We are a robotics research group. For our own experiments we need a small six-axis robot arm on a wheeled cart that drives to a job and puts in screws.

1. It drives M3 screws into plastic parts and threaded inserts, with up to 0.7 N m. It must work straight down on a low table, 450 mm high, up to 150 mm beyond the cart's front edge.
2. It uses our cordless ball-grip screwdriver as it is: 43 mm across the grip, 145 mm long, 160 g. At full stretch it also carries 0.2 kg at the tip.
3. It drives at 0.3 m/s or more, turns on the spot, and crosses 15 mm door sills. On a 5 degree ramp it must not tip, whether driving or standing with the arm stretched.
4. The cart, arm apart, is at most 600 mm long and 650 mm wide over everything.
5. The whole robot weighs at most 30 kg, so that two people can lift it into a van.
6. It runs for 5 hours away from a socket at an average of 120 W, and charges without being opened.
7. One stop button within easy reach takes the power from every motion. The stretched arm must not then drop on a hand.
8. The cart carries a keyboard of 438 x 135 mm and a 7 inch display.
9. It works indoors, in dry rooms with ordinary dust.
10. We build two a year and will alter them between experiments. One person assembles and services the robot with hand tools.
11. Our workshop does desktop printing and light machining. The printer's bed is 250 x 210 mm, and there is no money for tooling.
12. Cost matters: this is a cheap robot, and a broken piece should be replaced within a day or two.

## Design

**What the screw and the table ask of the arm**

Placing a bit takes three axes and pointing it takes two; the sixth turns the screw. With the tool vertical over a 450 mm table, the wrist's pitch axis stands 209 mm higher, bit not counted, at 659. I put the shoulder at 491 above the floor and 197 behind the cart's front edge. The wrist must then be 168 above it and 347 ahead, which is 385 mm away. An upper arm of 260 and a forearm that puts the pitch axis 181 from the elbow give 441.

The worst static load is the arm stretched level. With estimated masses of 2.0, 1.0, 0.5, 0.5 and 0.3 kg from upper arm to tool, and the payload, the shoulder carries 9.81 x (2.0 x 0.17 + 1.0 x 0.29 + 0.5 x 0.37 + 0.5 x 0.44 + 0.3 x 0.55 + 0.2 x 0.65) = 13 N m. The elbow carries about 3 N m.

**A short wheelbase, because the cart turns by skidding**

Castors that climb a 15 mm sill are large and sweep a lot of room. Four driven 130 mm wheels should climb it and need no steering, but they scrub sideways in a turn. At 25 kg and a friction of 0.8, a wheelbase of 272 and a track of 510 need 0.8 x 245 x 136 / 255 = 105 N of drive. Four gearmotors of 2 N m give 4 x 2 / 0.065 = 123 N. A wheelbase of 420 would need 161 N.

The price is stability. With the axles set evenly about the frame's middle, I estimate that the cart would stand on 14 degrees with the arm folded, but on only 6.7 in the worst stretched pose, where it tips over the front wheels. So all four axles stand 25 mm further forward. The 22 kg that don't go with them add 22 x 9.81 x 0.025 = 5.4 N m, which with the centre of mass some 0.3 m up is worth a slope of 5.4 / (25 x 9.81 x 0.3) = 0.073. That makes about 18 degrees folded and 10.8 stretched. On a 5 degree ramp the second still leaves only 1 m/s2 for braking, so the controller drives only with the arm folded.

The frame is 20 x 20 aluminium extrusion on three levels, with die-cast brackets. A welded frame would be stiffer, but it can't be altered between experiments.

**Energy within 30 kg**

Five hours at 120 W is 600 Wh. A 12.8 V, 50 Ah lithium iron phosphate battery holds 640 Wh and weighs 5.25 kg. Lead-acid at about 35 Wh/kg would weigh 18 kg and take the robot to 38. The battery stands with the electronics in a clear storage box between the middle level and the deck. It feeds the wheels directly and a 24 V converter for the arm.

**Shoulder and elbow: where the motors go**

All six arm axes use stepper motors, which hold still by current and need no encoder to start with.

- *Shoulder.* A 57 mm motor with a 47:1 planetary gearbox sits on the joint's axis. Half its holding torque gives 0.6 x 47 x 0.73 = 20.6 N m against 13. The motor could push 28 N m through a gearbox rated at 25, so moves are planned to 20.
- *Elbow.* A motor on the elbow itself would be simplest. I put it in a barrel in the upper arm, 112 mm nearer the shoulder: 0.53 kg x 9.81 x 0.112 saves 0.6 N m there. A 3 mm pitch belt from 30 to 90 teeth also adds 3:1 to the 14:1 gearbox. The belt's 135 N at a 43 mm radius limits the joint to 5.8 N m, against 3.
- *Base.* A belt runs from 20 teeth round a fixed ring of 144, which gives 0.325 x 7.2 = 2.3 N m. On a 5 degree slope the arm asks for 13 x sin 5 = 1.1, and the screw for 0.7.

**One bearing joint, used three times**

Base, shoulder and elbow share one turned aluminium spindle with two 32006 taper roller bearings back to back. Ball bearings are lighter, but rollers give way less under the arm's tilting load, and shims under the end disc or pulley set their play. The two bearings at the elbow weigh 0.34 kg and cost the shoulder 0.9 N m, which it has to spare.

At shoulder and elbow, torque passes into the printed pieces through 4 mm dowels. At the shoulder's 28 N m, each of four on a 37 mm circle takes 28 / (4 x 0.0185) = 378 N. Over the 11 mm that bear, that is 9 MPa on the plastic. The holes are reamed through both bolted pieces at once, so that all four pins share the load.

**Wrist: leads inside, tool without end**

Roll and pitch have belts of 4.25:1 and 5.6:1. Roll holds 0.55 x 1 / 2 x 4.25 = 1.17 N m against an estimated 0.65, and pitch 0.42 x 0.85 / 1.5 x 5.625 = 1.34 against 0.64. The wrist's leads, except that of the pitch axis's limit switch, pass through the roll shaft's 13 mm bore; those of the tool motor and its switch go on through the pitch spindle's 10 mm bore.

For the screw I could work the screwdriver's own switch, which needs an actuator on the turning tool and gives no control of torque. Instead the sixth axis turns the whole tool, with its spindle locked. A 5.2:1 gearmotor gives 0.6 N m steadily and 0.7 x 0.26 x 5.2 x 0.9 = 0.85 for some seconds. No lead crosses this axis, so it turns endlessly wherever the clamp's lugs clear the carrier.

**Pieces for two robots a year**

Moulds are out of the question. The arm's structural pieces are printed in PETG, and most bearing seats are milled afterwards. The turret, 246 x 168, just fits the bed. The arm plate, 298 square, does not, so it is sintered in PA12. Shafts, wheel hubs and the tool's hub are turned and left bare, as anodising would have to be done outside. So would laser-cutting and bending 2 mm steel for the wheel motors' brackets. They are sawn from 50 x 50 x 3 aluminium angle instead, which is as stiff: 1.5 x 1.5 x 1.5 / 3 = 1.1 times the steel.

**Stopping without brakes**

Brakes on four joints would add weight where it costs most. The stop button, on a console on the left top rail, drops a relay that cuts the wheels' supply and the arm's 24 V. Five more relays then short the coils of base, shoulder, elbow, roll and pitch, and the motors brake themselves. The base has its relay because on a 5 degree slope the stretched arm pulls it round with 1.1 N m. I expect the stretched arm to sink at 2 to 3 degrees a second.

**Leads, assembly and service**

The arm's thirteen leads leave the control board, make two loose turns above it in the box and slide over a rounded saddle onto the plate. The turns hold 530 mm of spare length, and the base's 150 degrees each way take at most 335.

The cart is built from the low level up, with the battery in before the deck. The base is built aside: its motor goes into the slack belt and is drawn out to tension it before the plate goes on. Hub, upper arm and forearm follow. The forearm's cowl comes off in place, and all four panel fuses are changed from outside.

**Check against the brief**

The changes named under 6 to 9 are not yet in the model below; those under 7 hold up its release.

1. Screws: to be tested, as the tool's spindle lock must hold 0.7 N m. Drive and reach suffice, with 0.85 N m at peak and 441 mm of arm for the 385 needed, or 410 with a bit that stands out by 50.
2. Tool and payload: met, with a clamp bored to the grip's 43 mm, and 20 N m against 13 at the shoulder.
3. Speed: met, 60 rpm x 0.408 m = 0.41 m/s. The frame clears the floor by 27 mm; turning on the spot and climbing the sill are to be tested. Tipping: to be tested, as 10.8 degrees against 5 is an estimate. On the ramp it leaves 25 x 9.81 x 0.3 x (tan 10.8 - tan 5) = 7.6 N m for the arm's own braking, against 20 - 13 = 7 in planned moves; a stop may brake the arm harder. How hard the shorted coils pull has to be worked out, and the arm's speed on a ramp limited to suit.
4. Size: met, about 510 long with a lead loop at the front, and 568 over the tyres.
5. Mass: 25 kg by estimate; to be weighed.
6. Energy: missed as the battery ages. A new one gives 640 / 120 = 5.3 h; once it has lost more than 6 % of its capacity, it falls short. It must become a 60 Ah one, good for a loss of 22 %; that brings the robot to about 26 kg and the turn to 109 N. On the same footprint and built alike, it would be 170 x 60 / 50 = 204 mm high, and only 198 are free below the deck's rails, so a denser one has to be found or the box laid out anew. A socket in the box's rear wall charges the battery in place.
7. Stop: power is cut from every motion; the rate of sinking is to be tested. So is a stop on a ramp, where the base's shorted coils slow its swing but don't hold it. A standstill on a ramp is missed by the cart, which has no parking brake and may roll. The front wheels' gearmotors must have spring-applied brakes; which ones fit the 54 mm between their rear ends has to be worked out. The slope alone asks for 26 x 9.81 x sin 5 x 0.065 = 1.45 N m in all; to stop a rolling cart too, the brakes must give twice that, 2.9 at the wheels. Easy reach is missed for someone standing, who has to bend, as the button is only 430 mm above the floor. It must become a hand-held one on a coiled lead, hung on the console when nobody holds it; its grip, its hook and the anchorage of its lead have to be worked out. On a post it would be struck when the arm leans back to find its home switches.
8. Keyboard and display: carried, as 438 mm lie on a deck 440 wide, but not held. The keyboard lies loose on the rear of the deck, and the display loose and face down on top of it, so it must be lifted off and propped up for use, and both may slide off at a sill. Straps for both and a stand for the display must be added.
9. Environment: met for dry rooms. The taper bearings are greased but open, and the electronics' box has no lid, so dust will ask for cleaning. A cover for the box must be added, and a greasing interval set for the bearings.
10. Building: hand tools will do once the pieces are made. That one person can manage isn't shown yet: a trial build must tell, with the arm lifted off as for a change of battery.
11. Workshop: missed by the arm plate and the control board, which are made outside. Neither needs tooling; may the plate and the board come from outside?
12. Cost: not costed; a priced parts list is needed before release. Printed and turned pieces can be replaced within a day or two; those made outside, and bought ones that take longer to arrive, need a spare on the shelf.

Weak spots that stay open, of which I ask you whether the first two may remain: the battery comes out only with the arm and the deck's right rail off. The steppers run open loop, so a lost step goes unnoticed until the next homing. Each axle has one pillow block, and the gearmotor's shaft is its second support. With the arm stretched, the centre of mass lies 300 x tan 10.8 = 57 mm behind the front axle, so a front wheel carries 245 x (272 - 57) / 272 / 2 = 97 N and puts about 97 x 45 / 86 = 51 N on that shaft. Whether it bears this and the blows of a sill has to be checked against the gearmotor's data; if not, each axle needs a second pillow block, and a flexible coupling in place of the rigid one. The roll and pitch motors may reach 60 C beside PETG, which is to be tested.

design.py (build123d, millimetres) builds the pieces and their assembly, and ends with product, the parts list, where each made piece names the folder of its shop programs. Its other words: bodies: what moves as one, the first standing still; joins: how the copies of a body hold; joints: a tree, each at 0 in the pose drawn; after: joints that move first; couples: gears, screws, belts and cables; rolls: how it runs on the floor; cables: drawn only; order: each copy with the way it comes from, and how far; show: about six seconds of the product at work; along: threaded on before the wire is fixed; bends: pressed aside as the other moves; yearly: how many are made in a year; spec: the ratings, loads, sizes and flows of such a product; drives: what moves each axis; tools: tool points with their payload; tolerances: datums, sizes and fits that matter, by piece. Part 1 of 5:

FILE: design.py
"""Mobile manipulator: a printed six-axis stepper arm with a cordless screwdriver, on a four-wheel extrusion cart."""

import math
from collections import defaultdict
from functools import cache

from build123d import *


X, Y, Z = Vector(1, 0, 0), Vector(0, 1, 0), Vector(0, 0, 1)
ORIGIN = (0, 0, 0)
UP = (Align.CENTER, Align.CENTER, Align.MIN)
CUT = Mode.SUBTRACT


def polar(r, angle):
    return r * math.cos(math.radians(angle)), r * math.sin(math.radians(angle))


def ring(d, angles=(45, 135, 225, 315)):
    return [polar(d / 2, a) for a in angles]


def square(side):
    return [(i * side / 2, j * side / 2) for i in (-1, 1) for j in (-1, 1)]


def on_x(points, x):
    return [(x, y, z) for y, z in points]


def on_y(points, y):
    return [(x, y, z) for x, z in points]


def on_z(points, z):
    return [(x, y, z) for x, y in points]


def about(centre, points):
    return [(centre[0] + a, centre[1] + b) for a, b in points]


def pitch_radius(teeth, form):
    return teeth * form["pitch"] / (2 * math.pi)


def centres(form, large, small, belt):
    """The distance between the axes at which a belt of so many teeth is taut."""
    r1, r2, c = pitch_radius(large, form), pitch_radius(small, form), belt * form["pitch"] / 2
    for _ in range(30):
        a = math.asin((r1 - r2) / c)
        c = (belt * form["pitch"] - r1 * (math.pi + 2 * a) - r2 * (math.pi - 2 * a)) / (2 * math.cos(a))
    return c


# Fasteners and fits
CLEAR = {2: 2.5, 3: 3.4, 4: 4.5, 5: 5.5}  # clearance holes
HEAD_ROOM = {2: 4.8, 3: 6.2, 4: 7.8, 5: 9.5}  # counterbores
INSERT_L = {3: 5, 4: 6, 5: 8}  # heat-set inserts, in holes of d + 1
TAPPER_PILOT = {2.2: 1.85, 2.9: 2.45}
WASHER = {4: (4.3, 9, 0.8), 5: (5.3, 10, 1)}  # ISO 7089
WIDE_WASHER, WIDE_WASHER_ROOM = (3.2, 9, 0.8), 9.6  # ISO 7093, under the motors' screws: 48 mm2 bear beside a slot
DOWEL_D, DOWEL_L, DOWEL_REAMED, DOWEL_SLIP = 4, 16, 3.98, 4.04  # ISO 2338, pressed into one piece and pushed into the other, or pressed into both where they are reamed together
SLIP = 0.2  # play on the diameter where a print slips on
PRESS = 0.08  # by which a printed seat is tight; each outer ring is also shut in between its ledge and the shaft's shoulder
SLIDE = 0.02  # by which a journal is under its bearing's bore
LEAD_IN = 0.5
BED_TURN = 90
FLAT = 0.5  # depth of a shaft's flat

# Belts: pitch, back outside and land inside the pitch line, tooth and groove (mouth, floor, depth), width
GT2 = dict(pitch=2, back=0.376, land=0.254, tooth=(1.2, 0.6, 0.7), groove=(1.3, 0.9, 0.75), width=10)
HTD3 = dict(pitch=3, back=0.8, land=0.381, tooth=(1.9, 1, 1.15), groove=(2, 1.4, 1.28), width=15)

# Travel of J1 to J4; each home switch is at one end of it, and a hard stop stands OVERRUN beyond each end
J1_RANGE, J2_RANGE, J4_RANGE, OVERRUN = 150, (-60, 80), 150, 3
J3_RANGE = (-138, 22)  # from the elbow's angle as drawn

# Frame
PROFILE, SLOT, LIP, SLOT_W, SLOT_DEEP, CORE, PROFILE_R = 20, 6.2, 1.6, 11, 6.1, 4.2, 1.5  # 20 x 20, slot 6
CART_L, CROSS_L, LEG_L, POST_L = 500, 400, 100, 200
EDGE_BREAK = 0.3  # on the side rails' ends, which lie open at the cart's corners
TYRE_D, TYRE_W, AXLE_H = 130, 58, 18
HALF = PROFILE / 2
AXLE_Z = TYRE_D / 2
LOW_Z = AXLE_Z - AXLE_H - HALF
MID_Z = LOW_Z + LEG_L + PROFILE
TOP_Z = MID_Z + POST_L + PROFILE
SIDE_Y, END_X = CROSS_L / 2 + HALF, CART_L / 2 - HALF
MID_X, AXLES_X, TIE_Y = -86, (-111, 161), 108  # the axles stand 25 ahead of the middle, against tipping over the front wheels
DECK_L, TIES_L = END_X - MID_X - PROFILE, [END_X - abs(x) - PROFILE for x in AXLES_X]
BEARERS_Y = (-90, 10)  # two more deck rails under the box carry the battery
CORNER_LEG, CORNER_W, CORNER_T, CORNER_HOLE = 20, 17, 3, 11.5

# Console on the left top rail, and the saddle that the arm's leads slide over; z = 0 is the rail's top
CONSOLE_X, CONSOLE, CONSOLE_WALL, CONSOLE_TOP, CONSOLE_R, FLANGE_ON_RAIL = -66, (88, 48, 52), 3, 4, 6, 6
CONSOLE_SCREWS, BUTTON_Y = [(-32, 0), (32, 0)], HALF + CONSOLE[1] / 2
BUTTONS = {"Stop button": (-17, 22), "Start button": (24, 16)}  # place and bush
SADDLE_Y, SADDLE_L, SADDLE_R, SADDLE_SCREWS = -20, 110, 25, [(0, -46), (0, 46)]

# Wheel drive; places are measured outward from the middle of the side rail
PILLOW_BOLTS, PILLOW_FOOT = 53, 6  # KP000
AXLE_D, AXLE_L, AXLE_AT, AXLE_FLAT = 10, 90, -64, 12
COUPLING_D, COUPLING_L, COUPLING_AT, COUPLING_SCREWS = 20, 25, -77, (6, 19)
WHEEL_HUB_D, WHEEL_HUB_L, WHEEL_HUB_AT, WHEEL_HUB_BORE, WHEEL_HUB_SCREW = 20, 28, 11, 15, 9
HEX, HEX_L = 12, 6  # 12 mm wheel hexagon, M4
TYRE_AT, RIM_D, RIM_WEB, TREADS, TREAD_DEEP = 16, 66, 4, 28, 3.5
GEAR_D, GEAR_OFF, GEAR_SHAFT, GEAR_AT = 37, 7, 6, -86  # 37 mm gearmotor
GEAR_SCREWS = about((0, GEAR_OFF), ring(31, (30, 150, 210, 330)))
BRACKET_T, BRACKET_W, BRACKET_FOOT, BRACKET_HOLES, BRACKET_EYE, BRACKET_CORNER = 3, 40, 42, (15, 33), 12.5, 3  # from 50 x 50 x 3 angle

# Arm plate and pedestal; z = 0 is the plate's top
PLATE, PLATE_T, PLATE_AT = 298, 20, (77, 13)
PLATE_SKIN, PLATE_RIM, PLATE_RIB, PLATE_CELLS, PLATE_EYE = 4, 14, 3, 5, 58  # ribbed underside
DECK_Y, PLATE_PITCH = 142, 27.5
PLATE_SCREWS = [((k - 2.5) * PLATE_PITCH, s * DECK_Y) for s in (-1, 1) for k in range(6)]
PEDESTAL, PEDESTAL_R, PEDESTAL_SUNK, PEDESTAL_H, PEDESTAL_TOP = 104, 6, 2, 26, 39
PEDESTAL_SCREWS = square(80)

# The spindle and taper roller bearings 32006 of J1, J2 and J3, from the spindle's shoulder
TAPER_BORE, TAPER_D, TAPER_T, TAPER_CUP, TAPER_LEDGE = 30, 55, 17, 13, 49
TAPER_SPAN, TAPER_SHIM = 44, (42, 1)  # DIN 988 rings of 0.1 to 1 under the disc are chosen to leave no play
JOURNAL_L, SPINDLE_BORE, FLANGE_D, FLANGE_T, PILOT_D, PILOT_H = TAPER_SPAN + TAPER_SHIM[1], 14, 46, 6, 22, 3
FLANGE_PCD = 37
FLANGE_BOLTS, DISC_BOLTS = ring(FLANGE_PCD), ring(24)
FLANGE_DOWELS, END_DOWELS, END_DOWEL_DEEP = ring(FLANGE_PCD, (0, 180)), ring(22, (0, 180)), 7  # carry the elbow's torque
DISC_D, DISC_T, DISC_PILOT = 48, 5, 3
FLANGE_GRIP = 4.5
DOWEL_SUNK = 0.5  # below the shoulder that the bearing seats on

# Steppers (NEMA 17) and their pulleys
MOTOR, MOTOR_BOLTS, MOTOR_PILOT, MOTOR_SHAFT, MOTOR_SHAFT_L = 42.3, square(31), 22, 5, 24
PLANET_D, PLANET_BOLTS, PLANET_SHAFT, PLANET_SHAFT_L = 36, ring(28, (0, 90, 180, 270)), 8, 22
PINION_TEETH, PINION_OUT, PINION_HUB, PINION_L = 20, 11, 7, 20  # its hub ends PINION_OUT from the motor's face, or PINION_IN
PINION_IN, PINION_BELT = 6, 13.5
WRIST_PINION, PINION_FLANGE = 16, {20: 16, 16: 13}  # teeth on the motors of J4 and J5; hub and flanges by teeth
J1_SHAFT_L = 32  # the base motor's shaft runs right through its pulley
TENSION = 2  # length of the slots
J1_SLACK = 5  # by which the base motor slides inward; the belt passes its pulley's flange from 3.4 on

# Turret; x points along the arm, the near side is -y
FLOOR_Z, FLOOR_TOP, TURRET_R, TURRET_FAR, FLOOR_CORNERS = 45, 60, 84, 119, (70, 5)
WALL_Y, WALL_TOP, WALL_R, WALL_CORNER = (-71, -31), 118, 52, 15
SHELF_X, SHELF_Y, SHELF_R, MOTOR_SUNK = 12, -127, 48, 2
SKIRT_WALL, SKIRT_GAP, SKIRT_CUT = 9, 1, 56
SKIRT_SCREWS = ring(2 * TURRET_R - SKIRT_WALL, (30, 85, 160))
J1_TEETH, J1_BELT, J1_MOTOR_ANGLE, J1_MOTOR_L = 144, 200, -72.5, 60
J1_MOTOR = polar(centres(GT2, J1_TEETH, PINION_TEETH, J1_BELT), J1_MOTOR_ANGLE)
J1_STOP_R, J1_PIN_ANGLE, J1_LUG_R, J1_LUG_TOP, J1_PIN_OUT = 36, 25, (30, 42), 44, 5  # a pin under the turret meets a lug on the pedestal, which holds the magnet
J1_PIN, J1_MAGNET, J1_SENSOR = (polar(J1_STOP_R, J1_PIN_ANGLE + a) for a in (0, 180, 180 - J1_RANGE))
SENSOR_D, SENSOR_L, MAGNET_D, MAGNET_H = 5, 15, 6, 3
J2_AT, TROUGH_R = (-24, 84), 29.5
J2_STOP_Z, J2_STOP_W = ((30, 52), (48, 70)), 26  # where the hub's flanks meet the rear and the front stop on the floor
RELIEF_X, RELIEF_W, RELIEF_DEEP, RELIEF_R = 56, 62, 9, 5  # a recess in the floor, open to the front, takes the leads and the tie on the arm's edge when the arm lies on its front stop

# Shoulder motor and its mount, from the J2 axis
MOUNT_Y, MOUNT_W, MOUNT_FOOT, MOUNT_FOOT_Y = (66, 80), 68, 12, 28
MOUNT_TOP, MOUNT_R, MOUNT_GAP, MOUNT_POST = 31, 22, 44, 8
MOUNT_SCREWS = [(s * 28, 45) for s in (-1, 1)]  # hold the drive's overhang
WING_X, WING_Y, WING_H, GUSSET = 54, 58, 15, (14, 20)
WING_SCREWS = [(s * 46, 72) for s in (-1, 1)]  # in the upright's plane: 28 N m pulls one with 300 N, and bends its wing with 4.4 MPa along the layers
J2_GEAR, J2_GEAR_L, J2_MOTOR_L, J2_PILOT, J2_BOLTS, J2_SHAFT, J2_SHAFT_L = 57, 100, 56, 36, ring(47), 14, 42
KEY, KEY_L, KEY_AT, KEYWAY = 5, 22, 17, 9.3  # DIN 6885
DRIVE_D, DRIVE_L, DRIVE_T, DRIVE_SCREW = 28, 38, 4.5, 27
DRIVE_DOWELS, DRIVE_DOWEL_HOLE = ring(FLANGE_PCD, (0, 90, 180, 270)), 13.5  # carry the shoulder's torque into the hub
J2_SENSOR_R = 32

# Shoulder hub and upper arm; z runs along the arm from J2
ARM_W, ARM_T, HUB_T, FORK_Z, HUB_TOP = 52, 30, 50, 32, 75
SPLICE_HOLES = [(x, z) for z in (42, 66) for x in range(-20, 21, 10)]
NUT_TRAP, NUT_TRAP_DEEP = 5.8, 4
SPLICE_SCREWS = [p for p in SPLICE_HOLES if p != (0, 66)]
UPPER_L, ARM_WAIST = 260, (29.5, 122)
J3_TEETH, J3_PINION, J3_BELT, ECCENTRIC, J3_MOTOR_L, J3_GEAR_L = 90, 30, 137, 4, 48, 35
J3_MOTOR = (ECCENTRIC, UPPER_L - math.sqrt(centres(HTD3, J3_TEETH, J3_PINION, J3_BELT) ** 2 - ECCENTRIC**2))
BARREL = (0, J3_MOTOR[1])
BARREL_D, BARREL_MOUTH, MOUTH_DEEP, MOUTH_CONE, BARREL_END, GUARD_TOP, BARREL_GRIP = 69, 63, 12, 8, 113, 10, 15
BARREL_PCD = 58.5
BARREL_SCREWS, BARREL_DOWELS = about(BARREL, ring(BARREL_PCD)), about(BARREL, ring(BARREL_PCD, (90, 270)))
LINK_Y, LINK_W, LINK_HEAD = (44, 88), 60, 72
CARTRIDGE_BOLTS = ring(28)
CARTRIDGE_D, CARTRIDGE_Y, CARTRIDGE_GRIP, LOCK_Y, LOCK_X, ELBOW_BEARING = 48, 21, 8, (56, 72), 30, (16, 5)
LOCK_TURN, LOCK_FACET = 12, 11  # the cartridge turns so far each way, which moves the motor by 0.8
SOCKET_D, SOCKET_L, SOCKET_AT, SOCKET_SCREW, ELBOW_NECK, ELBOW_SHAFT_END = 16, 22, 25, 10, 10, 117
J3_BELT_Y, J3_PINION_L, J3_PINION_HUB, J3_FACE = 99, 26, 7.5, 16.5
BARREL_DOWEL_HOLE, PULLEY_DOWEL_HOLE = 9.5, 10.5
PULLEY_GRIP, PULLEY_WINDOWS, PULLEY_WINDOW_D = 13, ring(62, range(0, 360, 60)), 13
J3_SWITCH, J3_SWITCH_TURN, SWITCH_PITCH, SWITCH_T = (9.1, 205.8), 198, 9.5, 6.4  # turned so that the folding forearm presses its lever
SPARE_HOLE = (0.5, 211)
J3_LUG_R, J3_LUG_ANGLE, J3_LUG_HALF, J3_REBATE = (31, 41), -30, 14, 4  # a lug under the elbow pulley runs in a rebate of the link, and meets its ends

# Forearm; x runs along it from J3, z up to the roll axis
ROLL_Z, COWL_Y, FRAME_Y, COWL_WALL = 43, -27, (24, 34), 2.5
COWL_REAR, COWL_FRONT, COWL_FLOOR, COWL_TOP, COWL_CHAMFER = -39, 65, -30, 70, 10
COWL_BACK = [(8, COWL_TOP), (-30, 16), (-35, 19), (-38, 11), (COWL_REAR, 2)]
COWL_ROUND, COWL_SHOULDER, COWL_HEEL = 14, 20, 5
COWL_SCREWS, COWL_LUG, COWL_PAD, COWL_SUNK = [(-31, 14), (51.5, -19.5)], (8, 12), 5.5, 2.5  # from below, so that the cowl comes off in place
J3_STRIKER, STRIKER_D, STRIKER_L = polar(65.8, -20), 4, 16  # clears the switch's hinge by 1.7, trips it at the range's end and stays on its lever up to the stop
FLOOR_OPENING = ((-22, 30), (COWL_Y, 18))
FRAME_VENTS, FRAME_VENT_D = [(8 * k - 2, 11 * k + 41) for k in (-1, 0, 1)], 8  # the air that enters by the floor leaves here
COUPLER, COUPLER_X, COUPLER_RIB = (8.4, 5, 11), -25, (12.4, 6)  # the sockets' wire ends sit in the rib, their mouths stand clear above it
COUPLER_PITCH, COUPLER_WAYS = 1.25, {"Lead": 4, "Switch": 3}  # motors and switches have keyed plugs of different widths
COUPLER_KINDS = ["Switch", "Lead", "Lead", "Switch", "Switch"]
COUPLERS_Y = [8.5 * k for k in (2, 1, 0, -1, -2)]  # for the leads of J4's switch, J5, J6, J6's switch and J5's switch
LEAD_PLUG, LEAD_PLUG_IN, LEAD_PLUG_GRIP = (7, 3.6, 7), 4, 0.04  # 7.9 across its corners, and held by its friction lock
LOOP_HOLE, HEAD_SUNK, FRAME_DOWEL_HOLE = 18, 3.5, 12.5
J4_TEETH, J4_BELT, J4_MOTOR_L = 68, 93, 48
J4_MOTOR = (0, ROLL_Z - centres(GT2, J4_TEETH, WRIST_PINION, J4_BELT))
BLOCK_X, BULKHEAD_X, BLOCK_R, BLOCK_TOP, J4_FACE = (10, 44), 36, 21, 58, 13
BLOCK_SCREWS = [(40, -5), (18, 29), (18, 53), (38, 53)]
ROLL_D, ROLL_BORE, ROLL_BEARING, ROLL_FLANGE, ROLL_FLANGE_X, ROLL_PILOT = 20, 13, (32, 7), 38, 61, 18  # 6804
ROLL_BOLTS, ROLL_CLIP, ROLL_SHIM = ring(30), (19, 1.2), (28, 0.5)  # the shim is chosen to leave no end play
J4_SENSOR, J4_MAGNET = (polar(26, 43 - a) for a in (0, J4_RANGE))
J4_LUG_R, J4_LUG_ANGLE, J4_LUG_HALF, J4_LUG_H = (22.5, 28.5), 140, 7, 3.3  # a lug on the carrier meets one on the frame
ROLL_EYE, BELT_EYE, BELT_WAY, KEY_WAY, J4_WASHER_SUNK = 44, 20, 10, 5.5, 1  # in the front wall: the pulley's and the belt's way in, and the hex key's to the motor's screws

# Wrist carrier; x as in the forearm, z from the roll axis
CARRIER_X, CARRIER_WALL, CARRIER_H, CARRIER_ROOF, CARRIER_SILL, SIDE_PLATE_Y = 69, 8, 63, 116, 97, (31, 44)
WRIST_X, J5_TEETH, J5_BELT, J5_MOTOR_L, J5_MOTOR_UP = 176, 90, 134, 40, 2
J5_MOTOR = (WRIST_X - math.sqrt(centres(GT2, J5_TEETH, WRIST_PINION, J5_BELT) ** 2 - J5_MOTOR_UP**2), J5_MOTOR_UP)
J5_WASHER_SUNK, LEAD_CHANNEL = 6, 11
VENT_D, VENTS = 13, [(85, -16), (103, -16), (94, 6)]
CARRIER_PILOTS = [(76, 27.5), (112, 27.5), (77, -22.5), (93, -22.5)]
SWITCH_BRACKET, SWITCH_BRACKET_T = [(87.5, -20), (87.5, -43), (104, -43), (114.5, -31), (114.5, -20)], 8
J5_SWITCH, J5_SWITCH_TURN, J5_SWITCH_Y = (108, -32.5), 238, -12  # turned to face the tool clamp squarely, so that it trips before its case is met
J5_LEAD_HOLES = [(104, -25.7)]  # the switch's lead passes between the tags, and is knotted behind the bracket
PITCH_D, PITCH_BORE, PITCH_BEARING, PITCH_FLANGE, PITCH_FLANGE_T, PITCH_PILOT = 15, 10, (24, 5), 38, 3.5, 14  # 6802
PITCH_BOLTS, PITCH_CLIP, PITCH_PULLEY_L, PITCH_FLAT = ring(28), (14.3, 1), 14, 1
PITCH_SHIM, PITCH_SCREW, PITCH_NUT = (21, 0.5), 7.5, (9.5, 12.1)  # the pulley's set screw and the slot for its nut
# J5's Hall switch looks at a row of magnets under the pitch pulley's teeth. It is on wherever the tool hangs below the forearm's line, and off above it
J5_MAGNETS, J5_MAGNET_R, J5_MAGNET_FIRST, J5_MAGNET_STEP, J5_SENSOR_R = 6, 22.5, 14, 22, 29.5
SENSOR_BLOCK, SENSOR_BLOCK_FOOT, SENSOR_BLOCK_EARS, SENSOR_BLOCK_SCREWS = (10, 10, 11), 3, 22, ring(16, (90, 270))  # between the belt's runs

# Wrist housing and tool; z runs along the tool from J5
WRIST, WRIST_R, WRIST_REAR, WRIST_FRONT, WRIST_NOSE, WRIST_ROOM, COVER_T = 54, 8, -43, 32, (47, 3), 43, 4.5
ROOM_CORNER, COVER_PLUG, COVER_SUNK = 4.5, 1.5, 2
COVER_SCREWS = [(-22, -22), (22, 22)]
COVER_VENT, COVER_VENTS, COVER_VENT_PITCH = (28, 3), 5, 6  # for the motor's heat
J6_FACE, J6_MOTOR_L, J6_GEAR_L = 29, 34, 31
TOOL_HUB_AT, TOOL_HUB_D, TOOL_HUB_L, TOOL_FLANGE, TOOL_FLANGE_T, TOOL_PILOT, TOOL_HUB_SCREW = 40, 16, 13, 32, 3, (12, 2), 4
TOOL_BOLTS = ring(24)
HOLDER_D, HOLDER_BASE, HOLDER_H, GRIP_D, CLAMP_GAP, CLAMP_OFF = 59, 11, 51, 43, 8, 6
LUG_T, LUG_Y = 7, 45
CLAMP_SCREWS = [(s * 38, z) for s in (-1, 1) for z in (20, 42)]
TOOL_L, COLLAR_RIBS, CASE_SCREW = 145, range(67, 83, 3), (-125, 85)  # the screw by its angle and height
SLIDER_PIN, SLIDER_PADS, NOSE_RIB = (15.5, 57), (69, 83), [(8, 91), (13.6, 91), (10.8, 114), (8, 118)]
NOSE_PANEL, NOSE_SLOPE = (-125, 110), 0.16
J6_SENSOR_R, J6_SENSOR_ANGLE, J6_MAGNET = 22.5, 45, (10, 5)  # 9 mT across the gap between nose and holder

# The joints' angles as drawn
J1_POSE, J2_POSE, J3_POSE, J5_POSE, J6_POSE = 52, -9.8, 38.3, -33.6, -6

# Box and what is in it; z = 0 is its underside
BOX_X, BOX_L, BOX_W, BOX_H, BOX_DRAFT, BOX_R, BOX_WALL, BOX_RECESS, BOX_LIP, BOX_RIM = 42, 384, 312, 165, 10, 30, 2, 8, 9, 26
BATTERY, BATTERY_AT = (166, 198, 170), (137, -41)
TRAY_X, TRAY_W, TRAY_T, TRAY_R, TRAY_BOSS, TRAY_BOSS_D, FENCE_H, FENCE_END = (-134, 53), 240, 4, 8, 7, 9, 30, 55
TRAY_SCREWS = [(MID_X, s * 108) for s in (-1, 1)]
BOARD, BOARD_T, BOARD_AT, BOARD_HOLE = (100, 180), 1.6, (-78, 0), 3.2
BOARD_HOLES = [(s * 45, y) for s in (-1, 1) for y in (-85, 0, 85)]
MOTOR_SOCKETS = [(-34, 26 * k - 65) for k in range(6)]  # J1 to J6
HOME_SOCKETS, LIMIT_SOCKET = [(3, 12 * k - 26) for k in range(6)], (18, -26)  # J1 to J6, and J5's limit switch
ENCODER_SOCKETS, BRIDGE_SOCKETS = [(45, y) for y in (-62, 62, -46, 46)], [(45, -28), (45, 28)]
SUPPLY_SOCKET, USB_SOCKETS = (0, 83), [(3.5, -89), (29.3, -89)]  # arm, wheels
CONSOLE_SOCKET, COIL_SOCKET, SENSE_SOCKET = (20, 83), (33, 83), (33, 73)
BRIDGE, BRIDGE_AT, BRIDGE_HOLES = (62, 84), [(12, -50), (12, 50)], [(i * 26, j * 37) for i in (-1, 1) for j in (-1, 1)]
COMPUTER_HOLES = [(x, y) for x in (-39, 19) for y in (-24.5, 24.5)]
POWER_UNITS = {"Step-up converter": ((168, 102), [(-33, 0), (33, 0)]), "Step-down converter": ((96, 124), [(-27, 0), (27, 0)]),
               "Drive relay": ((78, 84), [(0, 17)])}  # middle and holes
POWER_TRAY_X, POWER_TRAY_Y, POWER_TRAY_T = (60, 209), (57.5, 143), 3
WIRE_HOLES, GROMMET = [(12, -132), (12, 132)], 16
TIES = {"turret": ((-91, 80, 52.5), Z, 21), "arm": ((31, 0, 92), Y, 15), "link": ((-33.5, 56, 196), Z, 15),
        "box": ((-137.5, -82, 58), Z, 21)}  # cable ties: middle, axis, diameter
KEYBOARD, KEYBOARD_H, KEYBOARD_X, KEY_PITCH, KEY_H = (135, 438), (8, 17), -250, 19, 3.5
DISPLAY, DISPLAY_AT = (108, 166, 8), (72, 122)


# ---------------------------------------------------------------- Features


def facing(point, way, x=None):
    """The place at a point whose z points that way."""
    return Plane(origin=point, x_dir=x, z_dir=way).location


def side(y):
    """The plane across the arm at y, drawn in x and z."""
    return Plane((0, y, 0), X, -Y)


def front(x):
    """The plane across the forearm at x, drawn in y and z."""
    return Plane((x, 0, 0), Y, X)


def block(xs, ys, zs, mode=Mode.ADD):
    with Locations(Vector(*[sum(s) / 2 for s in (xs, ys, zs)])):
        Box(*[abs(s[1] - s[0]) for s in (xs, ys, zs)], mode=mode)


def boss(points, way, d, length, mode=Mode.ADD):
    with Locations(*[facing(p, way) for p in points]):
        Cylinder(d / 2, length, align=UP, mode=mode)


def bore(points, way, d, depth):
    boss(points, way, d, depth, CUT)


def lead_in(point, way, d):
    with Locations(facing(point, way)):
        Cone(d / 2 + LEAD_IN, d / 2, LEAD_IN, align=UP, mode=CUT)


def seat(point, way, d, depth):
    bore([point], way, d, depth)
    lead_in(point, way, d)


def bearing_seat(point, way, size):
    seat(point, way, size[0] - PRESS, size[1])


def counterbore(points, way, m, head, through):
    bore(points, way, HEAD_ROOM[m], head)
    bore(points, way, CLEAR[m], through)


def insert_holes(points, way, m, depth=None):
    bore(points, way, m + 1, depth or INSERT_L[m] + 3)


def slots(points, way, along, d, depth, travel=TENSION):
    """Holes drawn out by the tensioning travel."""
    for p in points:
        with BuildSketch(mode=Mode.PRIVATE) as slot:
            SlotCenterToCenter(travel, d)
        extrude(Plane(p, along, way) * slot.sketch, amount=depth, mode=CUT)


def dowel_holes(points, way, depth, d=DOWEL_SLIP):
    for p in points:
        seat(p, way, d, depth)


def taper_seats(shoulder, way):
    """The seats of two cups back to back; way leads from the spindle's shoulder into the housing."""
    at = lambda depth: Vector(shoulder) + way * depth
    bore([at(-10)], way, TAPER_LEDGE, TAPER_SPAN + 20)
    bore([at(TAPER_T)], -way, TAPER_D - PRESS, TAPER_T + 1)
    bore([at(TAPER_SPAN - TAPER_T)], way, TAPER_D - PRESS, TAPER_T + 6)


def teeth(count, form, phase=0):
    """The outline of a timing pulley, with a groove at the angle phase."""
    r, (mouth, floor, depth) = pitch_radius(count, form) - form["land"], form["groove"]
    corners = [(r, -mouth), (r - depth, -floor), (r - depth, floor), (r, mouth)]
    with BuildSketch(mode=Mode.PRIVATE) as outline:
        Polygon(*[polar(radius, phase + 360 * k / count + math.degrees(w / 2 / r)) for k in range(count) for radius, w in corners], align=None)
    return outline.sketch


def turned(outline, mode=Mode.ADD):
    """Revolves corners (diameter, z) about z."""
    with BuildSketch(mode=Mode.PRIVATE) as half:
        Polygon(*[(d / 2, z) for d, z in outline], align=None)
    revolve(Plane.XZ * half.sketch, axis=Axis.Z, mode=mode)


def lug(plane, radii, middle, half, height, mode=Mode.ADD):
    """A sector of a ring about the plane's origin: one half of a hard stop."""
    inner, outer = ([polar(r, middle + k * half) for k in (-1, 0, 1)] for r in radii)
    with BuildSketch(mode=Mode.PRIVATE) as sector:
        with BuildLine():
            ThreePointArc(*outer)
            Line(outer[2], inner[2])
            ThreePointArc(*inner[::-1])
            Line(inner[0], outer[0])
        make_face()
    extrude(plane * sector.sketch, amount=height, dir=plane.z_dir, mode=mode)


def tie_channel(point, way, d):
    """The tunnel under a face that a cable tie is threaded through."""
    with BuildSketch(mode=Mode.PRIVATE) as tunnel:
        Circle(d / 2 + 1.6)
        Circle(d / 2, mode=CUT)
    extrude(Plane(facing(point, way)) * tunnel.sketch, amount=1.6, both=True, mode=CUT)


def along_bed(part):
    """Turns a piece that is longest along y, so that it fits the printer's bed."""
    with BuildPart() as laid:
        add(part, rotation=(0, 0, BED_TURN))
    return laid.part


def switch_place(origin, y, turn):
    """A microswitch's place on the face at y; its lever points along the angle turn in the arm's plane."""
    return facing((origin[0], y, origin[1]), -Y, on_y([polar(1, turn)], 0)[0])


def switch_holes(origin, turn):
    return about(origin, ring(SWITCH_PITCH, (turn, turn + 180)))


def connector_width(size, kind):
    """The width of a socket or plug of that kind; size is that of the motors' leads."""
    return size[0] - COUPLER_PITCH * (COUPLER_WAYS["Lead"] - COUPLER_WAYS[kind])


# ---------------------------------------------------------------- Cart


def slot_outline():
    """Corners of the slot that opens toward +x, anticlockwise round the profile."""
    floor = HALF - SLOT_DEEP
    half = [(HALF, SLOT / 2), (HALF - LIP, SLOT / 2), (HALF - LIP, SLOT_W / 2), (SLOT_W / 2 + 1.1, SLOT_W / 2), (floor, floor - 1.1)]
    return [(x, -y) for x, y in half] + half[::-1]


def extrusion(length):
    with BuildPart() as bar:
        with BuildSketch():
            RectangleRounded(PROFILE, PROFILE, PROFILE_R)
            for turn in (0, 90, 180, 270):
                with Locations(Rot(0, 0, turn)):
                    Polygon(*slot_outline()[::-1], align=None, mode=CUT)
            Circle(CORE / 2, mode=CUT)
        extrude(amount=length / 2, both=True)
    return bar.part


def make_side_rail():
    with BuildPart() as rail:
        add(extrusion(CART_L))
        chamfer([edge for end in rail.faces().filter_by(Axis.Z) for edge in end.outer_wire().edges()], EDGE_BREAK)
    return rail.part


def make_cross_rail():
    return extrusion(CROSS_L)


def make_deck_rail():
    return extrusion(DECK_L)


def make_post():
    return extrusion(POST_L)


def make_leg():
    return extrusion(LEG_L)


def make_rear_motor_tie():
    return extrusion(TIES_L[0])


def make_front_motor_tie():
    return extrusion(TIES_L[1])


def make_motor_bracket():
    """z = 0 is the underside of the foot, y = 0 the face that the gearbox seats on."""
    top = AXLE_H + GEAR_OFF
    with BuildPart() as bracket:
        with BuildSketch(Plane.YZ):
            Polygon((-BRACKET_T, 0), (BRACKET_FOOT, 0), (BRACKET_FOOT, BRACKET_T), (0, BRACKET_T), (0, top), (-BRACKET_T, top), align=None)
        extrude(amount=BRACKET_W / 2, both=True)
        fillet(bracket.edges().filter_by(Axis.Z).group_by(Axis.Y)[-1], BRACKET_CORNER)
        boss([(0, 0, top)], -Y, BRACKET_W, BRACKET_T)
        bore([(0, 0, AXLE_H)], -Y, BRACKET_EYE, BRACKET_T)
        bore(on_y(about((0, AXLE_H), GEAR_SCREWS), 0), -Y, CLEAR[3], BRACKET_T)
        bore([(0, y, 0) for y in BRACKET_HOLES], Z, CLEAR[5], BRACKET_T)
    return bracket.part


AXLE_OUTLINE = [(AXLE_D - 1, 0), (AXLE_D - 0.02, LEAD_IN), (AXLE_D - 0.02, AXLE_L - LEAD_IN), (AXLE_D - 1, AXLE_L)]


def make_axle():
    with BuildPart() as axle:
        turned([(0, 0), *AXLE_OUTLINE, (0, AXLE_L)])
        for zs in ((0, AXLE_FLAT), (AXLE_L - AXLE_FLAT, AXLE_L)):
            block((-AXLE_D, AXLE_D), (AXLE_D / 2 - FLAT, AXLE_D), zs, CUT)
    return axle.part


def make_coupling():
    with BuildPart() as coupling:
        Cylinder(COUPLING_D / 2, COUPLING_L, align=UP)
        chamfer(coupling.edges().filter_by(GeomType.CIRCLE), LEAD_IN)
        seat(ORIGIN, Z, GEAR_SHAFT, COUPLING_L)
        seat((0, 0, COUPLING_L), -Z, AXLE_D, AXLE_FLAT)
        bore([(0, 0, z) for z in COUPLING_SCREWS], Y, 4, COUPLING_D)
    return coupling.part


def make_wheel_hub():
    body = WHEEL_HUB_L - HEX_L
    with BuildPart() as hub:
        Cylinder(WHEEL_HUB_D / 2, body, align=UP)
        chamfer(hub.edges().filter_by(GeomType.CIRCLE).sort_by(Axis.Z)[0], LEAD_IN)
        with BuildSketch(Plane.XY.offset(body)):
            RegularPolygon((HEX - 0.1) / 2, 6, major_radius=False)
        extrude(amount=HEX_L)
        seat(ORIGIN, Z, AXLE_D, WHEEL_HUB_BORE)
        bore([ORIGIN], Z, 4, WHEEL_HUB_L)
        bore([(0, 0, WHEEL_HUB_SCREW)], Y, 4, WHEEL_HUB_D)
    return hub.part


def make_console():
    """Hangs outside the rail, open below; its inner wall leans on the rail when the stop is struck."""
    length, width, height = CONSOLE
    with BuildPart() as console:
        block((-length / 2, length / 2), (HALF, HALF + width), (FLANGE_ON_RAIL - height, FLANGE_ON_RAIL))
        block((-length / 2, length / 2), (-HALF, HALF), (0, FLANGE_ON_RAIL))
        fillet([e for k in (0, -1) for e in console.edges().filter_by(Axis.Z).group_by(Axis.Y)[k]], CONSOLE_R)
        with BuildSketch(Plane.XY.offset(FLANGE_ON_RAIL - CONSOLE_TOP)):
            with Locations((0, BUTTON_Y)):
                RectangleRounded(length - 2 * CONSOLE_WALL, width - 2 * CONSOLE_WALL, CONSOLE_R - CONSOLE_WALL)
        extrude(amount=-height, mode=CUT)
        for x, bush in BUTTONS.values():
            bore([(x, BUTTON_Y, FLANGE_ON_RAIL)], -Z, bush + 2 * SLIP, CONSOLE_TOP)
        bore(on_z(CONSOLE_SCREWS, 0), Z, CLEAR[5], FLANGE_ON_RAIL)
    return console.part


def make_lead_saddle():
    """Rounds off the step from the cross rail to the arm plate."""
    edge = PLATE_AT[0] - PLATE / 2 - MID_X - SLIP
    with BuildPart() as saddle:
        boss([(edge, -SADDLE_L / 2, PLATE_T + SLIP - SADDLE_R)], Y, 2 * SADDLE_R, SADDLE_L)
        block((-SADDLE_R, edge), (-SADDLE_L, SADDLE_L), (0, SADDLE_R), Mode.INTERSECT)
        bore(on_z(SADDLE_SCREWS, FLANGE_ON_RAIL), Z, WASHER[5][1] + 1, PLATE_T)
        bore(on_z(SADDLE_SCREWS, 0), Z, CLEAR[5], FLANGE_ON_RAIL)
    return saddle.part


def make_board_tray():
    with BuildPart() as tray:
        block(TRAY_X, (-TRAY_W / 2, TRAY_W / 2), (0, TRAY_T))
        fillet(tray.edges().filter_by(Axis.Z), TRAY_R)
        block((TRAY_X[1] - TRAY_T, TRAY_X[1]), (TRAY_R - TRAY_W / 2, FENCE_END), (0, FENCE_H))  # fence for the battery
        boss(on_z(tray_posts(), TRAY_T), Z, TRAY_BOSS_D, TRAY_BOSS)
        insert_holes(on_z(tray_posts(), TRAY_T + TRAY_BOSS), -Z, 3)
        bore(on_z(TRAY_SCREWS, 0), Z, CLEAR[5], TRAY_T)
    return along_bed(tray.part)


def power_screws():
    return [p for at, holes in POWER_UNITS.values() for p in about(at, holes)]


def make_power_tray():
    with BuildPart() as tray:
        block(POWER_TRAY_X, POWER_TRAY_Y, (0, POWER_TRAY_T))
        fillet(tray.edges().filter_by(Axis.Z).group_by(Axis.Y)[-1], 3)
        block(POWER_TRAY_X, (POWER_TRAY_Y[0], POWER_TRAY_Y[0] + TRAY_T), (0, FENCE_H))  # keeps the battery off the converters
        bore(on_z(power_screws(), 0), Z, CLEAR[4], POWER_TRAY_T)
    return tray.part


def tray_posts():
    return about(BOARD_AT, BOARD_HOLES) + [p for at in BRIDGE_AT for p in about(at, BRIDGE_HOLES)]


def make_control_board():
    with BuildPart() as board:
        with BuildSketch():
            Rectangle(*BOARD)
            with Locations(*BOARD_HOLES):
                Circle(BOARD_HOLE / 2, mode=CUT)
        extrude(amount=BOARD_T)
    return board.part


# ---------------------------------------------------------------- Base


def make_arm_plate():
    cell = (PLATE - 2 * PLATE_RIM + PLATE_RIB) / PLATE_CELLS
    with BuildPart() as plate:
        block((-PLATE / 2, PLATE / 2), (-PLATE / 2, PLATE / 2), (-PLATE_T, 0))
        with BuildSketch(Plane.XY.offset(-PLATE_T)):
            with GridLocations(cell, cell, PLATE_CELLS, PLATE_CELLS):
                RectangleRounded(cell - PLATE_RIB, cell - PLATE_RIB, 5)
            RectangleRounded(PEDESTAL + 8, PEDESTAL + 8, PEDESTAL_R, mode=CUT)
        extrude(amount=PLATE_T - PLATE_SKIN, mode=CUT)
        with BuildSketch():
            RectangleRounded(PEDESTAL + 2 * SLIP, PEDESTAL + 2 * SLIP, PEDESTAL_R)
        extrude(amount=-PEDESTAL_SUNK, mode=CUT)
        bore([ORIGIN], -Z, PLATE_EYE, PLATE_T)
        counterbore(on_z(PEDESTAL_SCREWS, -PLATE_T), Z, 5, 9, PLATE_T)
        bore(on_z(PLATE_SCREWS, 0), -Z, CLEAR[3], PLATE_T)
    return plate.part


def make_pedestal():
    with BuildPart() as pedestal:
        with BuildSketch(Plane.XY.offset(-PEDESTAL_SUNK)):
            RectangleRounded(PEDESTAL, PEDESTAL, PEDESTAL_R)
        extrude(amount=PEDESTAL_SUNK + PEDESTAL_H)
        chamfer(pedestal.edges().group_by(Axis.Z)[0], LEAD_IN)
        extrude(Plane.XY.offset(PEDESTAL_H) * teeth(J1_TEETH, GT2, J1_POSE + J1_MOTOR_ANGLE), amount=PEDESTAL_TOP - PEDESTAL_H)
        taper_seats((0, 0, FLOOR_Z - FLANGE_T), -Z)
        lead_in((0, 0, PEDESTAL_TOP), -Z, TAPER_D)
        lead_in((0, 0, -PEDESTAL_SUNK), Z, TAPER_D)
        insert_holes(on_z(PEDESTAL_SCREWS, -PEDESTAL_SUNK), Z, 5)
        half = 180 - J1_RANGE - OVERRUN - math.degrees(math.asin(STRIKER_D / 2 / J1_STOP_R))
        lug(Plane.XY.offset(PEDESTAL_TOP), J1_LUG_R, J1_PIN_ANGLE + 180, half, J1_LUG_TOP - PEDESTAL_TOP)
        bore(on_z([J1_MAGNET], J1_LUG_TOP), -Z, MAGNET_D + SLIP, MAGNET_H)
    return pedestal.part


SPINDLE_OUTLINE = [(TAPER_BORE - 1, -JOURNAL_L), (TAPER_BORE - SLIDE, LEAD_IN - JOURNAL_L), (TAPER_BORE - SLIDE, 0), (FLANGE_D, 0), (FLANGE_D, FLANGE_T),
                   (PILOT_D, FLANGE_T), (PILOT_D, FLANGE_T + PILOT_H - LEAD_IN), (PILOT_D - 1, FLANGE_T + PILOT_H)]
DISC_THREAD = 10


def make_joint_spindle():
    with BuildPart() as spindle:
        turned([(0, -JOURNAL_L), *SPINDLE_OUTLINE, (0, FLANGE_T + PILOT_H)])
        seat((0, 0, -JOURNAL_L), Z, SPINDLE_BORE, JOURNAL_L + FLANGE_T + PILOT_H)
        bore(on_z(FLANGE_BOLTS, 0), Z, 4, FLANGE_T)
        bore(on_z(DISC_BOLTS, -JOURNAL_L), Z, 3, DISC_THREAD)
        bore(on_z(FLANGE_DOWELS, 0), Z, DOWEL_REAMED, FLANGE_T)
        bore(on_z(END_DOWELS, -JOURNAL_L), Z, DOWEL_REAMED, END_DOWEL_DEEP + 1.5)
    return spindle.part


def make_tension_disc():
    with BuildPart() as disc:
        boss([ORIGIN], Z, SPINDLE_BORE - SLIP, DISC_PILOT)
        chamfer(disc.edges().sort_by(Axis.Z)[-1], LEAD_IN)
        boss([ORIGIN], -Z, DISC_D, DISC_T)
        bore(on_z(DISC_BOLTS, 0), -Z, CLEAR[3], DISC_T)
    return disc.part


def make_skirt():
    with BuildPart() as skirt:
        with BuildSketch(Plane.XY.offset(SKIRT_GAP)) as plan:
            Circle(TURRET_R)
            Circle(TURRET_R - SKIRT_WALL, mode=CUT)
            with Locations(Rot(0, 0, J1_MOTOR_ANGLE) * Pos(SKIRT_CUT + TURRET_R, 0)):
                Rectangle(2 * TURRET_R, 2 * TURRET_R, mode=CUT)  # the belt's way out
            fillet(plan.vertices().sort_by_distance((*polar(SKIRT_CUT, J1_MOTOR_ANGLE), 0))[:4], 0.8)
        extrude(amount=FLOOR_Z - SKIRT_GAP)
        insert_holes(on_z(SKIRT_SCREWS, FLOOR_Z), -Z, 3)
    return skirt.part


def hub_stop(angle):
    """The outline of the block that the hub's flank meets when the shoulder stands at that angle."""
    face = [about(J2_AT, about(polar(math.copysign(ARM_W / 2, angle), -angle), [polar(z, 90 - angle)]))[0] for z in J2_STOP_Z[angle > 0]]
    corners = [*face, *[(x, FLOOR_TOP) for x, _ in face[::-1]]]
    return corners if angle < 0 else corners[::-1]

def make_turret():
    belt_way, travel = (*polar(1, J1_MOTOR_ANGLE), 0), J1_SLACK + TENSION / 2
    middle = about(J1_MOTOR, [polar(TENSION / 2 - travel / 2, J1_MOTOR_ANGLE)])[0]
    with BuildPart() as turret:
        with BuildSketch(side(WALL_Y[1])) as wall:
            Polygon((-TURRET_R, FLOOR_Z), (TURRET_R, FLOOR_Z), (TURRET_R, WALL_TOP), (-TURRET_R, WALL_TOP), align=None)
            fillet(wall.vertices().sort_by_distance((TURRET_R, WALL_TOP, 0))[0], WALL_R)
        extrude(amount=WALL_Y[1] - WALL_Y[0])
        fillet(turret.edges().filter_by(Axis.Z).sort_by_distance((-TURRET_R, WALL_Y[0], FLOOR_TOP))[0], WALL_CORNER)
        with BuildSketch(Plane.XY.offset(FLOOR_Z)) as floor:
            Polygon((SHELF_X, WALL_Y[1]), (SHELF_X, SHELF_Y), (TURRET_R, SHELF_Y), (TURRET_R, TURRET_FAR), (-TURRET_R, TURRET_FAR), (-TURRET_R, WALL_Y[1]), align=None)
            for x, y, r in ((TURRET_R, SHELF_Y, SHELF_R), (TURRET_R, TURRET_FAR, FLOOR_CORNERS[0]), (-TURRET_R, TURRET_FAR, FLOOR_CORNERS[1])):
                fillet(floor.vertices().sort_by_distance((x, y, 0))[0], r)
        extrude(amount=FLOOR_TOP - FLOOR_Z)
        with BuildSketch(side(WALL_Y[1])):
            for angle in (J2_RANGE[0] - OVERRUN, J2_RANGE[1] + OVERRUN):
                Polygon(*hub_stop(angle), align=None)
        extrude(amount=J2_STOP_W, dir=Y)
        bore(on_y([J2_AT], WALL_Y[1]), Y, 2 * TROUGH_R, TURRET_FAR - WALL_Y[1])  # trough for hub and gearbox
        with BuildSketch(Plane.XY.offset(FLOOR_TOP)) as relief:
            with Locations((RELIEF_X, WALL_Y[1])):
                Rectangle(TURRET_R - RELIEF_X, RELIEF_W, align=Align.MIN)
            fillet(relief.vertices().group_by(Axis.X)[0], RELIEF_R)
        extrude(amount=-RELIEF_DEEP, mode=CUT)
        taper_seats(on_y([J2_AT], WALL_Y[1])[0], -Y)
        lead_in(on_y([J2_AT], WALL_Y[1])[0], -Y, TAPER_D)
        lead_in(on_y([J2_AT], WALL_Y[0])[0], Y, TAPER_D)
        with BuildSketch(Plane.XY.offset(FLOOR_TOP)):
            with Locations((J1_MOTOR[0] - 2, J1_MOTOR[1])):
                Rectangle(MOTOR + 6, MOTOR + 2 * J1_SLACK + 1)
        extrude(amount=-MOTOR_SUNK, mode=CUT)
        slots(on_z([middle], FLOOR_Z), Z, belt_way, MOTOR_PILOT + 1, FLOOR_TOP - FLOOR_Z, travel)
        slots(on_z(about(middle, MOTOR_BOLTS), FLOOR_Z), Z, belt_way, CLEAR[3], FLOOR_TOP - FLOOR_Z, travel)
        seat((0, 0, FLOOR_Z), Z, PILOT_D + SLIP, FLOOR_TOP - FLOOR_Z)
        counterbore(on_z(FLANGE_BOLTS, FLOOR_TOP), -Z, 4, FLOOR_TOP - FLOOR_Z - FLANGE_GRIP, FLOOR_TOP - FLOOR_Z)
        counterbore(on_z(SKIRT_SCREWS, FLOOR_TOP), -Z, 3, 4, FLOOR_TOP - FLOOR_Z)
        insert_holes(on_z(about((J2_AT[0], 0), MOUNT_SCREWS), FLOOR_TOP), -Z, 4, 11)
        insert_holes(on_z(about((J2_AT[0], 0), WING_SCREWS), FLOOR_Z), Z, 5, INSERT_L[5])  # from below: the screws pull them against a shoulder
        bore(on_z(about((J2_AT[0], 0), WING_SCREWS), FLOOR_TOP), -Z, CLEAR[5] - SLIP, FLOOR_TOP - FLOOR_Z)
        bore(on_z([J1_SENSOR], FLOOR_TOP), -Z, SENSOR_D + SLIP, FLOOR_TOP - FLOOR_Z)
        seat((*J1_PIN, FLOOR_Z), Z, STRIKER_D + SLIP, STRIKER_L - J1_PIN_OUT)
        tie_channel(*TIES["turret"])
    return along_bed(turret.part)


# ---------------------------------------------------------------- Shoulder and upper arm

MOUNT_Z = FLOOR_TOP - J2_AT[1]
J2_SENSOR = polar(J2_SENSOR_R, 90 - J2_RANGE[0])


def make_motor_mount():
    w = MOUNT_W / 2
    with BuildPart() as mount:
        block((-w, w), MOUNT_Y, (MOUNT_Z, MOUNT_TOP))
        fillet(mount.edges().filter_by(Axis.Y).group_by(Axis.Z)[-1], MOUNT_R)
        for s in (-1, 1):
            block((s * MOUNT_GAP / 2, s * w), (MOUNT_FOOT_Y, MOUNT_Y[0]), (MOUNT_Z, MOUNT_Z + MOUNT_FOOT))
            block((s * MOUNT_GAP / 2, s * WING_X), (WING_Y, MOUNT_Y[1]), (MOUNT_Z, MOUNT_Z + WING_H))
            with BuildSketch(front(s * (MOUNT_GAP / 2 + w) / 2)):
                foot = MOUNT_Z + MOUNT_FOOT
                Polygon((MOUNT_Y[0] - GUSSET[0], foot), (MOUNT_Y[0], foot), (MOUNT_Y[0], foot + GUSSET[1]), align=None)
            extrude(amount=(w - MOUNT_GAP / 2) / 2, both=True)
        block((-w, -MOUNT_GAP / 2), (MOUNT_FOOT_Y, MOUNT_FOOT_Y + MOUNT_POST), (MOUNT_Z, J2_SENSOR[1] + 6))  # post for the home sensor
        bore([(0, MOUNT_FOOT_Y, 0)], Y, FLANGE_D + 3, MOUNT_POST)
        seat((0, MOUNT_Y[1], 0), -Y, J2_PILOT + SLIP, MOUNT_Y[1] - MOUNT_Y[0])
        counterbore(on_y(J2_BOLTS, MOUNT_Y[0]), Y, 5, 5, MOUNT_Y[1] - MOUNT_Y[0])
        bore(on_z(MOUNT_SCREWS, MOUNT_Z), Z, CLEAR[4], MOUNT_FOOT)
        bore(on_z(WING_SCREWS, MOUNT_Z), Z, CLEAR[5], WING_H)
        bore(on_y([J2_SENSOR], MOUNT_FOOT_Y), Y, SENSOR_D + SLIP, MOUNT_POST)
    return mount.part


DRIVE_OUTLINE = [(PILOT_D - 1, -PILOT_H), (PILOT_D, LEAD_IN - PILOT_H), (PILOT_D, 0), (FLANGE_D, 0), (FLANGE_D, DRIVE_T), (DRIVE_D, DRIVE_T),
                 (DRIVE_D, DRIVE_L - LEAD_IN), (DRIVE_D - 1, DRIVE_L)]


def make_drive_flange():
    with BuildPart() as flange:
        turned([(0, -PILOT_H), *DRIVE_OUTLINE, (0, DRIVE_L)])
        seat((0, 0, DRIVE_L), -Z, J2_SHAFT, DRIVE_L + PILOT_H)
        block((0, KEYWAY), (-KEY / 2, KEY / 2), (-PILOT_H, DRIVE_L), CUT)
        bore(on_z(FLANGE_BOLTS, 0), Z, CLEAR[4], DRIVE_T)
        bore(on_z(DRIVE_DOWELS, 0), Z, DOWEL_REAMED, DRIVE_T)
        bore([(0, 0, DRIVE_SCREW)], X, 4, DRIVE_D)
    return flange.part


def make_shoulder_hub():
    with BuildPart() as hub:
        block((-ARM_W / 2, ARM_W / 2), (-HUB_T / 2, HUB_T / 2), (0, HUB_TOP))
        boss([(0, -HUB_T / 2, 0)], Y, ARM_W, HUB_T)
        block((-ARM_W, ARM_W), (-ARM_T / 2, ARM_T / 2 + SLIP / 2), (FORK_Z, HUB_TOP), CUT)
        chamfer([e for e in hub.edges().filter_by(Axis.X).group_by(Axis.Z)[-1] if abs(e.center().Y) < ARM_T / 2 + 1], LEAD_IN)
        for s in (-1, 1):
            seat((0, s * HUB_T / 2, 0), -s * Y, PILOT_D + SLIP, HUB_T / 2)
        bore(on_y(FLANGE_BOLTS, -HUB_T / 2), Y, CLEAR[4], HUB_T)
        dowel_holes(on_y(DRIVE_DOWELS, HUB_T / 2), -Y, DRIVE_DOWEL_HOLE, DOWEL_REAMED)
        bore(on_y(SPLICE_HOLES, -HUB_T / 2), Y, CLEAR[3], HUB_T)
        with BuildSketch(side(HUB_T / 2)):
            with Locations(*SPLICE_HOLES):
                RegularPolygon(NUT_TRAP / 2, 6, major_radius=False)
        extrude(amount=NUT_TRAP_DEEP, mode=CUT)
        bore([(0, HUB_T / 2, J2_SENSOR_R)], -Y, MAGNET_D + SLIP, MAGNET_H)
    return hub.part


def make_upper_arm():
    edge = [(ARM_W / 2, FORK_Z), (ARM_W / 2, HUB_TOP), ARM_WAIST, about(BARREL, [polar(BARREL_D / 2 - 0.5, -12)])[0]]
    with BuildPart() as arm:
        with BuildSketch(side(0)):
            Polygon(*edge, *[(-x, z) for x, z in edge[::-1]], align=None)
        extrude(amount=ARM_T / 2, both=True)
        boss(on_y([BARREL], -ARM_T / 2), Y, BARREL_D, LINK_Y[0] + ARM_T / 2)
        seat(on_y([BARREL], LINK_Y[0])[0], -Y, CARTRIDGE_D + SLIP, LINK_Y[0] + ARM_T / 2)
        bore(on_y([BARREL], -ARM_T / 2), Y, BARREL_MOUTH, MOUTH_DEEP)
        with Locations(facing(on_y([BARREL], MOUTH_DEEP - ARM_T / 2)[0], Y)):
            Cone(BARREL_MOUTH / 2, CARTRIDGE_D / 2, MOUTH_CONE, align=UP, mode=CUT)
        bore(on_y(SPLICE_HOLES, -ARM_T / 2), Y, CLEAR[3], ARM_T)
        insert_holes(on_y(BARREL_SCREWS, LINK_Y[0]), -Y, 3)
        dowel_holes(on_y(BARREL_DOWELS, LINK_Y[0]), -Y, BARREL_DOWEL_HOLE, DOWEL_REAMED)
        tie_channel(*TIES["arm"])
    return arm.part


def make_elbow_link():
    near, far = LINK_Y
    with BuildPart() as link:
        block((-LINK_W / 2, LINK_W / 2), LINK_Y, (BARREL[1], UPPER_L))
        boss([(0, near, UPPER_L)], Y, LINK_HEAD, far - near)
        boss(on_y([BARREL], near), Y, BARREL_D, BARREL_END - near)
        block((-BARREL_D, BARREL_D), (far, BARREL_END), (BARREL[1] + GUARD_TOP, UPPER_L), CUT)  # the belt's way out
        seat(on_y([BARREL], near)[0], Y, CARTRIDGE_D + SLIP, far - near)
        bore(on_y([BARREL], far), Y, CARTRIDGE_D + 1, BARREL_END - far)  # room for the motor's pulley
        taper_seats((0, FRAME_Y[1] + FLANGE_T, UPPER_L), Y)
        lead_in((0, near, UPPER_L), Y, TAPER_D)
        lead_in((0, far, UPPER_L), -Y, TAPER_D)
        counterbore(on_y(BARREL_SCREWS, BARREL_END), -Y, 3, BARREL_END - near - BARREL_GRIP, BARREL_END - near)
        dowel_holes(on_y(BARREL_DOWELS, near), Y, BARREL_DOWEL_HOLE)
        room = WASHER[4][1] / 2 + 0.5
        with Locations(*[Pos(0, 0, BARREL[1]) * Rot(0, k * LOCK_TURN, 0) for k in (-1, 0, 1)]):  # faceted recess and slots that let the cartridge turn
            block((LOCK_X, BARREL_D), (LOCK_Y[0] - room, LOCK_Y[1] + room), (-LOCK_FACET / 2, LOCK_FACET / 2), CUT)
        slots([(LOCK_X + 1, y, BARREL[1]) for y in LOCK_Y], -X, Z, CLEAR[4], LOCK_X / 2, 2 * LOCK_X * math.sin(math.radians(LOCK_TURN)))
        bore(on_y([*switch_holes(J3_SWITCH, J3_SWITCH_TURN), SPARE_HOLE], near), Y, TAPPER_PILOT[2.2], 9)
        opened, folded = (J3_LUG_ANGLE - J3_POSE - end for end in J3_RANGE)
        lug(Plane((0, far, UPPER_L), X, -Y), (J3_LUG_R[0] - 0.5, J3_LUG_R[1] + 0.5), (opened + folded) / 2, (opened - folded) / 2 + OVERRUN + J3_LUG_HALF, J3_REBATE, CUT)
        tie_channel(*TIES["link"])
    return link.part


def make_drive_cartridge():  # eccentric, to tension the elbow belt
    length, axis = LINK_Y[1] - CARTRIDGE_Y, (ECCENTRIC, 0)
    with BuildPart() as cartridge:
        boss([(0, CARTRIDGE_Y, 0)], Y, CARTRIDGE_D, length)
        chamfer(cartridge.edges().filter_by(GeomType.CIRCLE), LEAD_IN)
        seat(on_y([axis], CARTRIDGE_Y)[0], Y, MOTOR_PILOT + SLIP, 2.4)
        bore(on_y([axis], CARTRIDGE_Y), Y, SOCKET_D + 3, SOCKET_AT + SOCKET_L + 2 - CARTRIDGE_Y)
        bore(on_y([axis], CARTRIDGE_Y), Y, ELBOW_BEARING[0] - 2.5, length)
        bearing_seat(on_y([axis], LINK_Y[1])[0], -Y, ELBOW_BEARING)
        counterbore(on_y(about(axis, CARTRIDGE_BOLTS), LINK_Y[1]), -Y, 3, length - CARTRIDGE_GRIP, length)
        insert_holes([(CARTRIDGE_D / 2, y, 0) for y in LOCK_Y], -X, 4)
    return cartridge.part


ELBOW_SHOULDER, ELBOW_L = LINK_Y[1] - ELBOW_BEARING[1] - SOCKET_AT, ELBOW_SHAFT_END - SOCKET_AT
ELBOW_SOCKET, ELBOW_FLAT = CARTRIDGE_Y + PLANET_SHAFT_L - SOCKET_AT, 12
ELBOW_OUTLINE = [(SOCKET_D - 1, 0), (SOCKET_D, LEAD_IN), (SOCKET_D, SOCKET_L), (ELBOW_NECK, SOCKET_L + 3), (ELBOW_NECK, ELBOW_SHOULDER), (PLANET_SHAFT - SLIDE, ELBOW_SHOULDER),
                 (PLANET_SHAFT - SLIDE, ELBOW_L - LEAD_IN), (PLANET_SHAFT - 1, ELBOW_L)]


def make_elbow_shaft():
    with BuildPart() as shaft:
        turned([(0, 0), *ELBOW_OUTLINE, (0, ELBOW_L)])
        seat(ORIGIN, Z, PLANET_SHAFT, ELBOW_SOCKET + 1)
        bore([(0, 0, SOCKET_SCREW)], Y, 4, SOCKET_D)
        block((-5, 5), (PLANET_SHAFT / 2 - FLAT, 5), (ELBOW_L - ELBOW_FLAT, ELBOW_L), CUT)
    return shaft.part


J3_BELT_ANGLE = math.degrees(math.atan2(J3_MOTOR[1] - UPPER_L, J3_MOTOR[0]))
ELBOW_PULLEY_L = J3_BELT_Y + J3_FACE / 2 - (FRAME_Y[1] + FLANGE_T + JOURNAL_L)
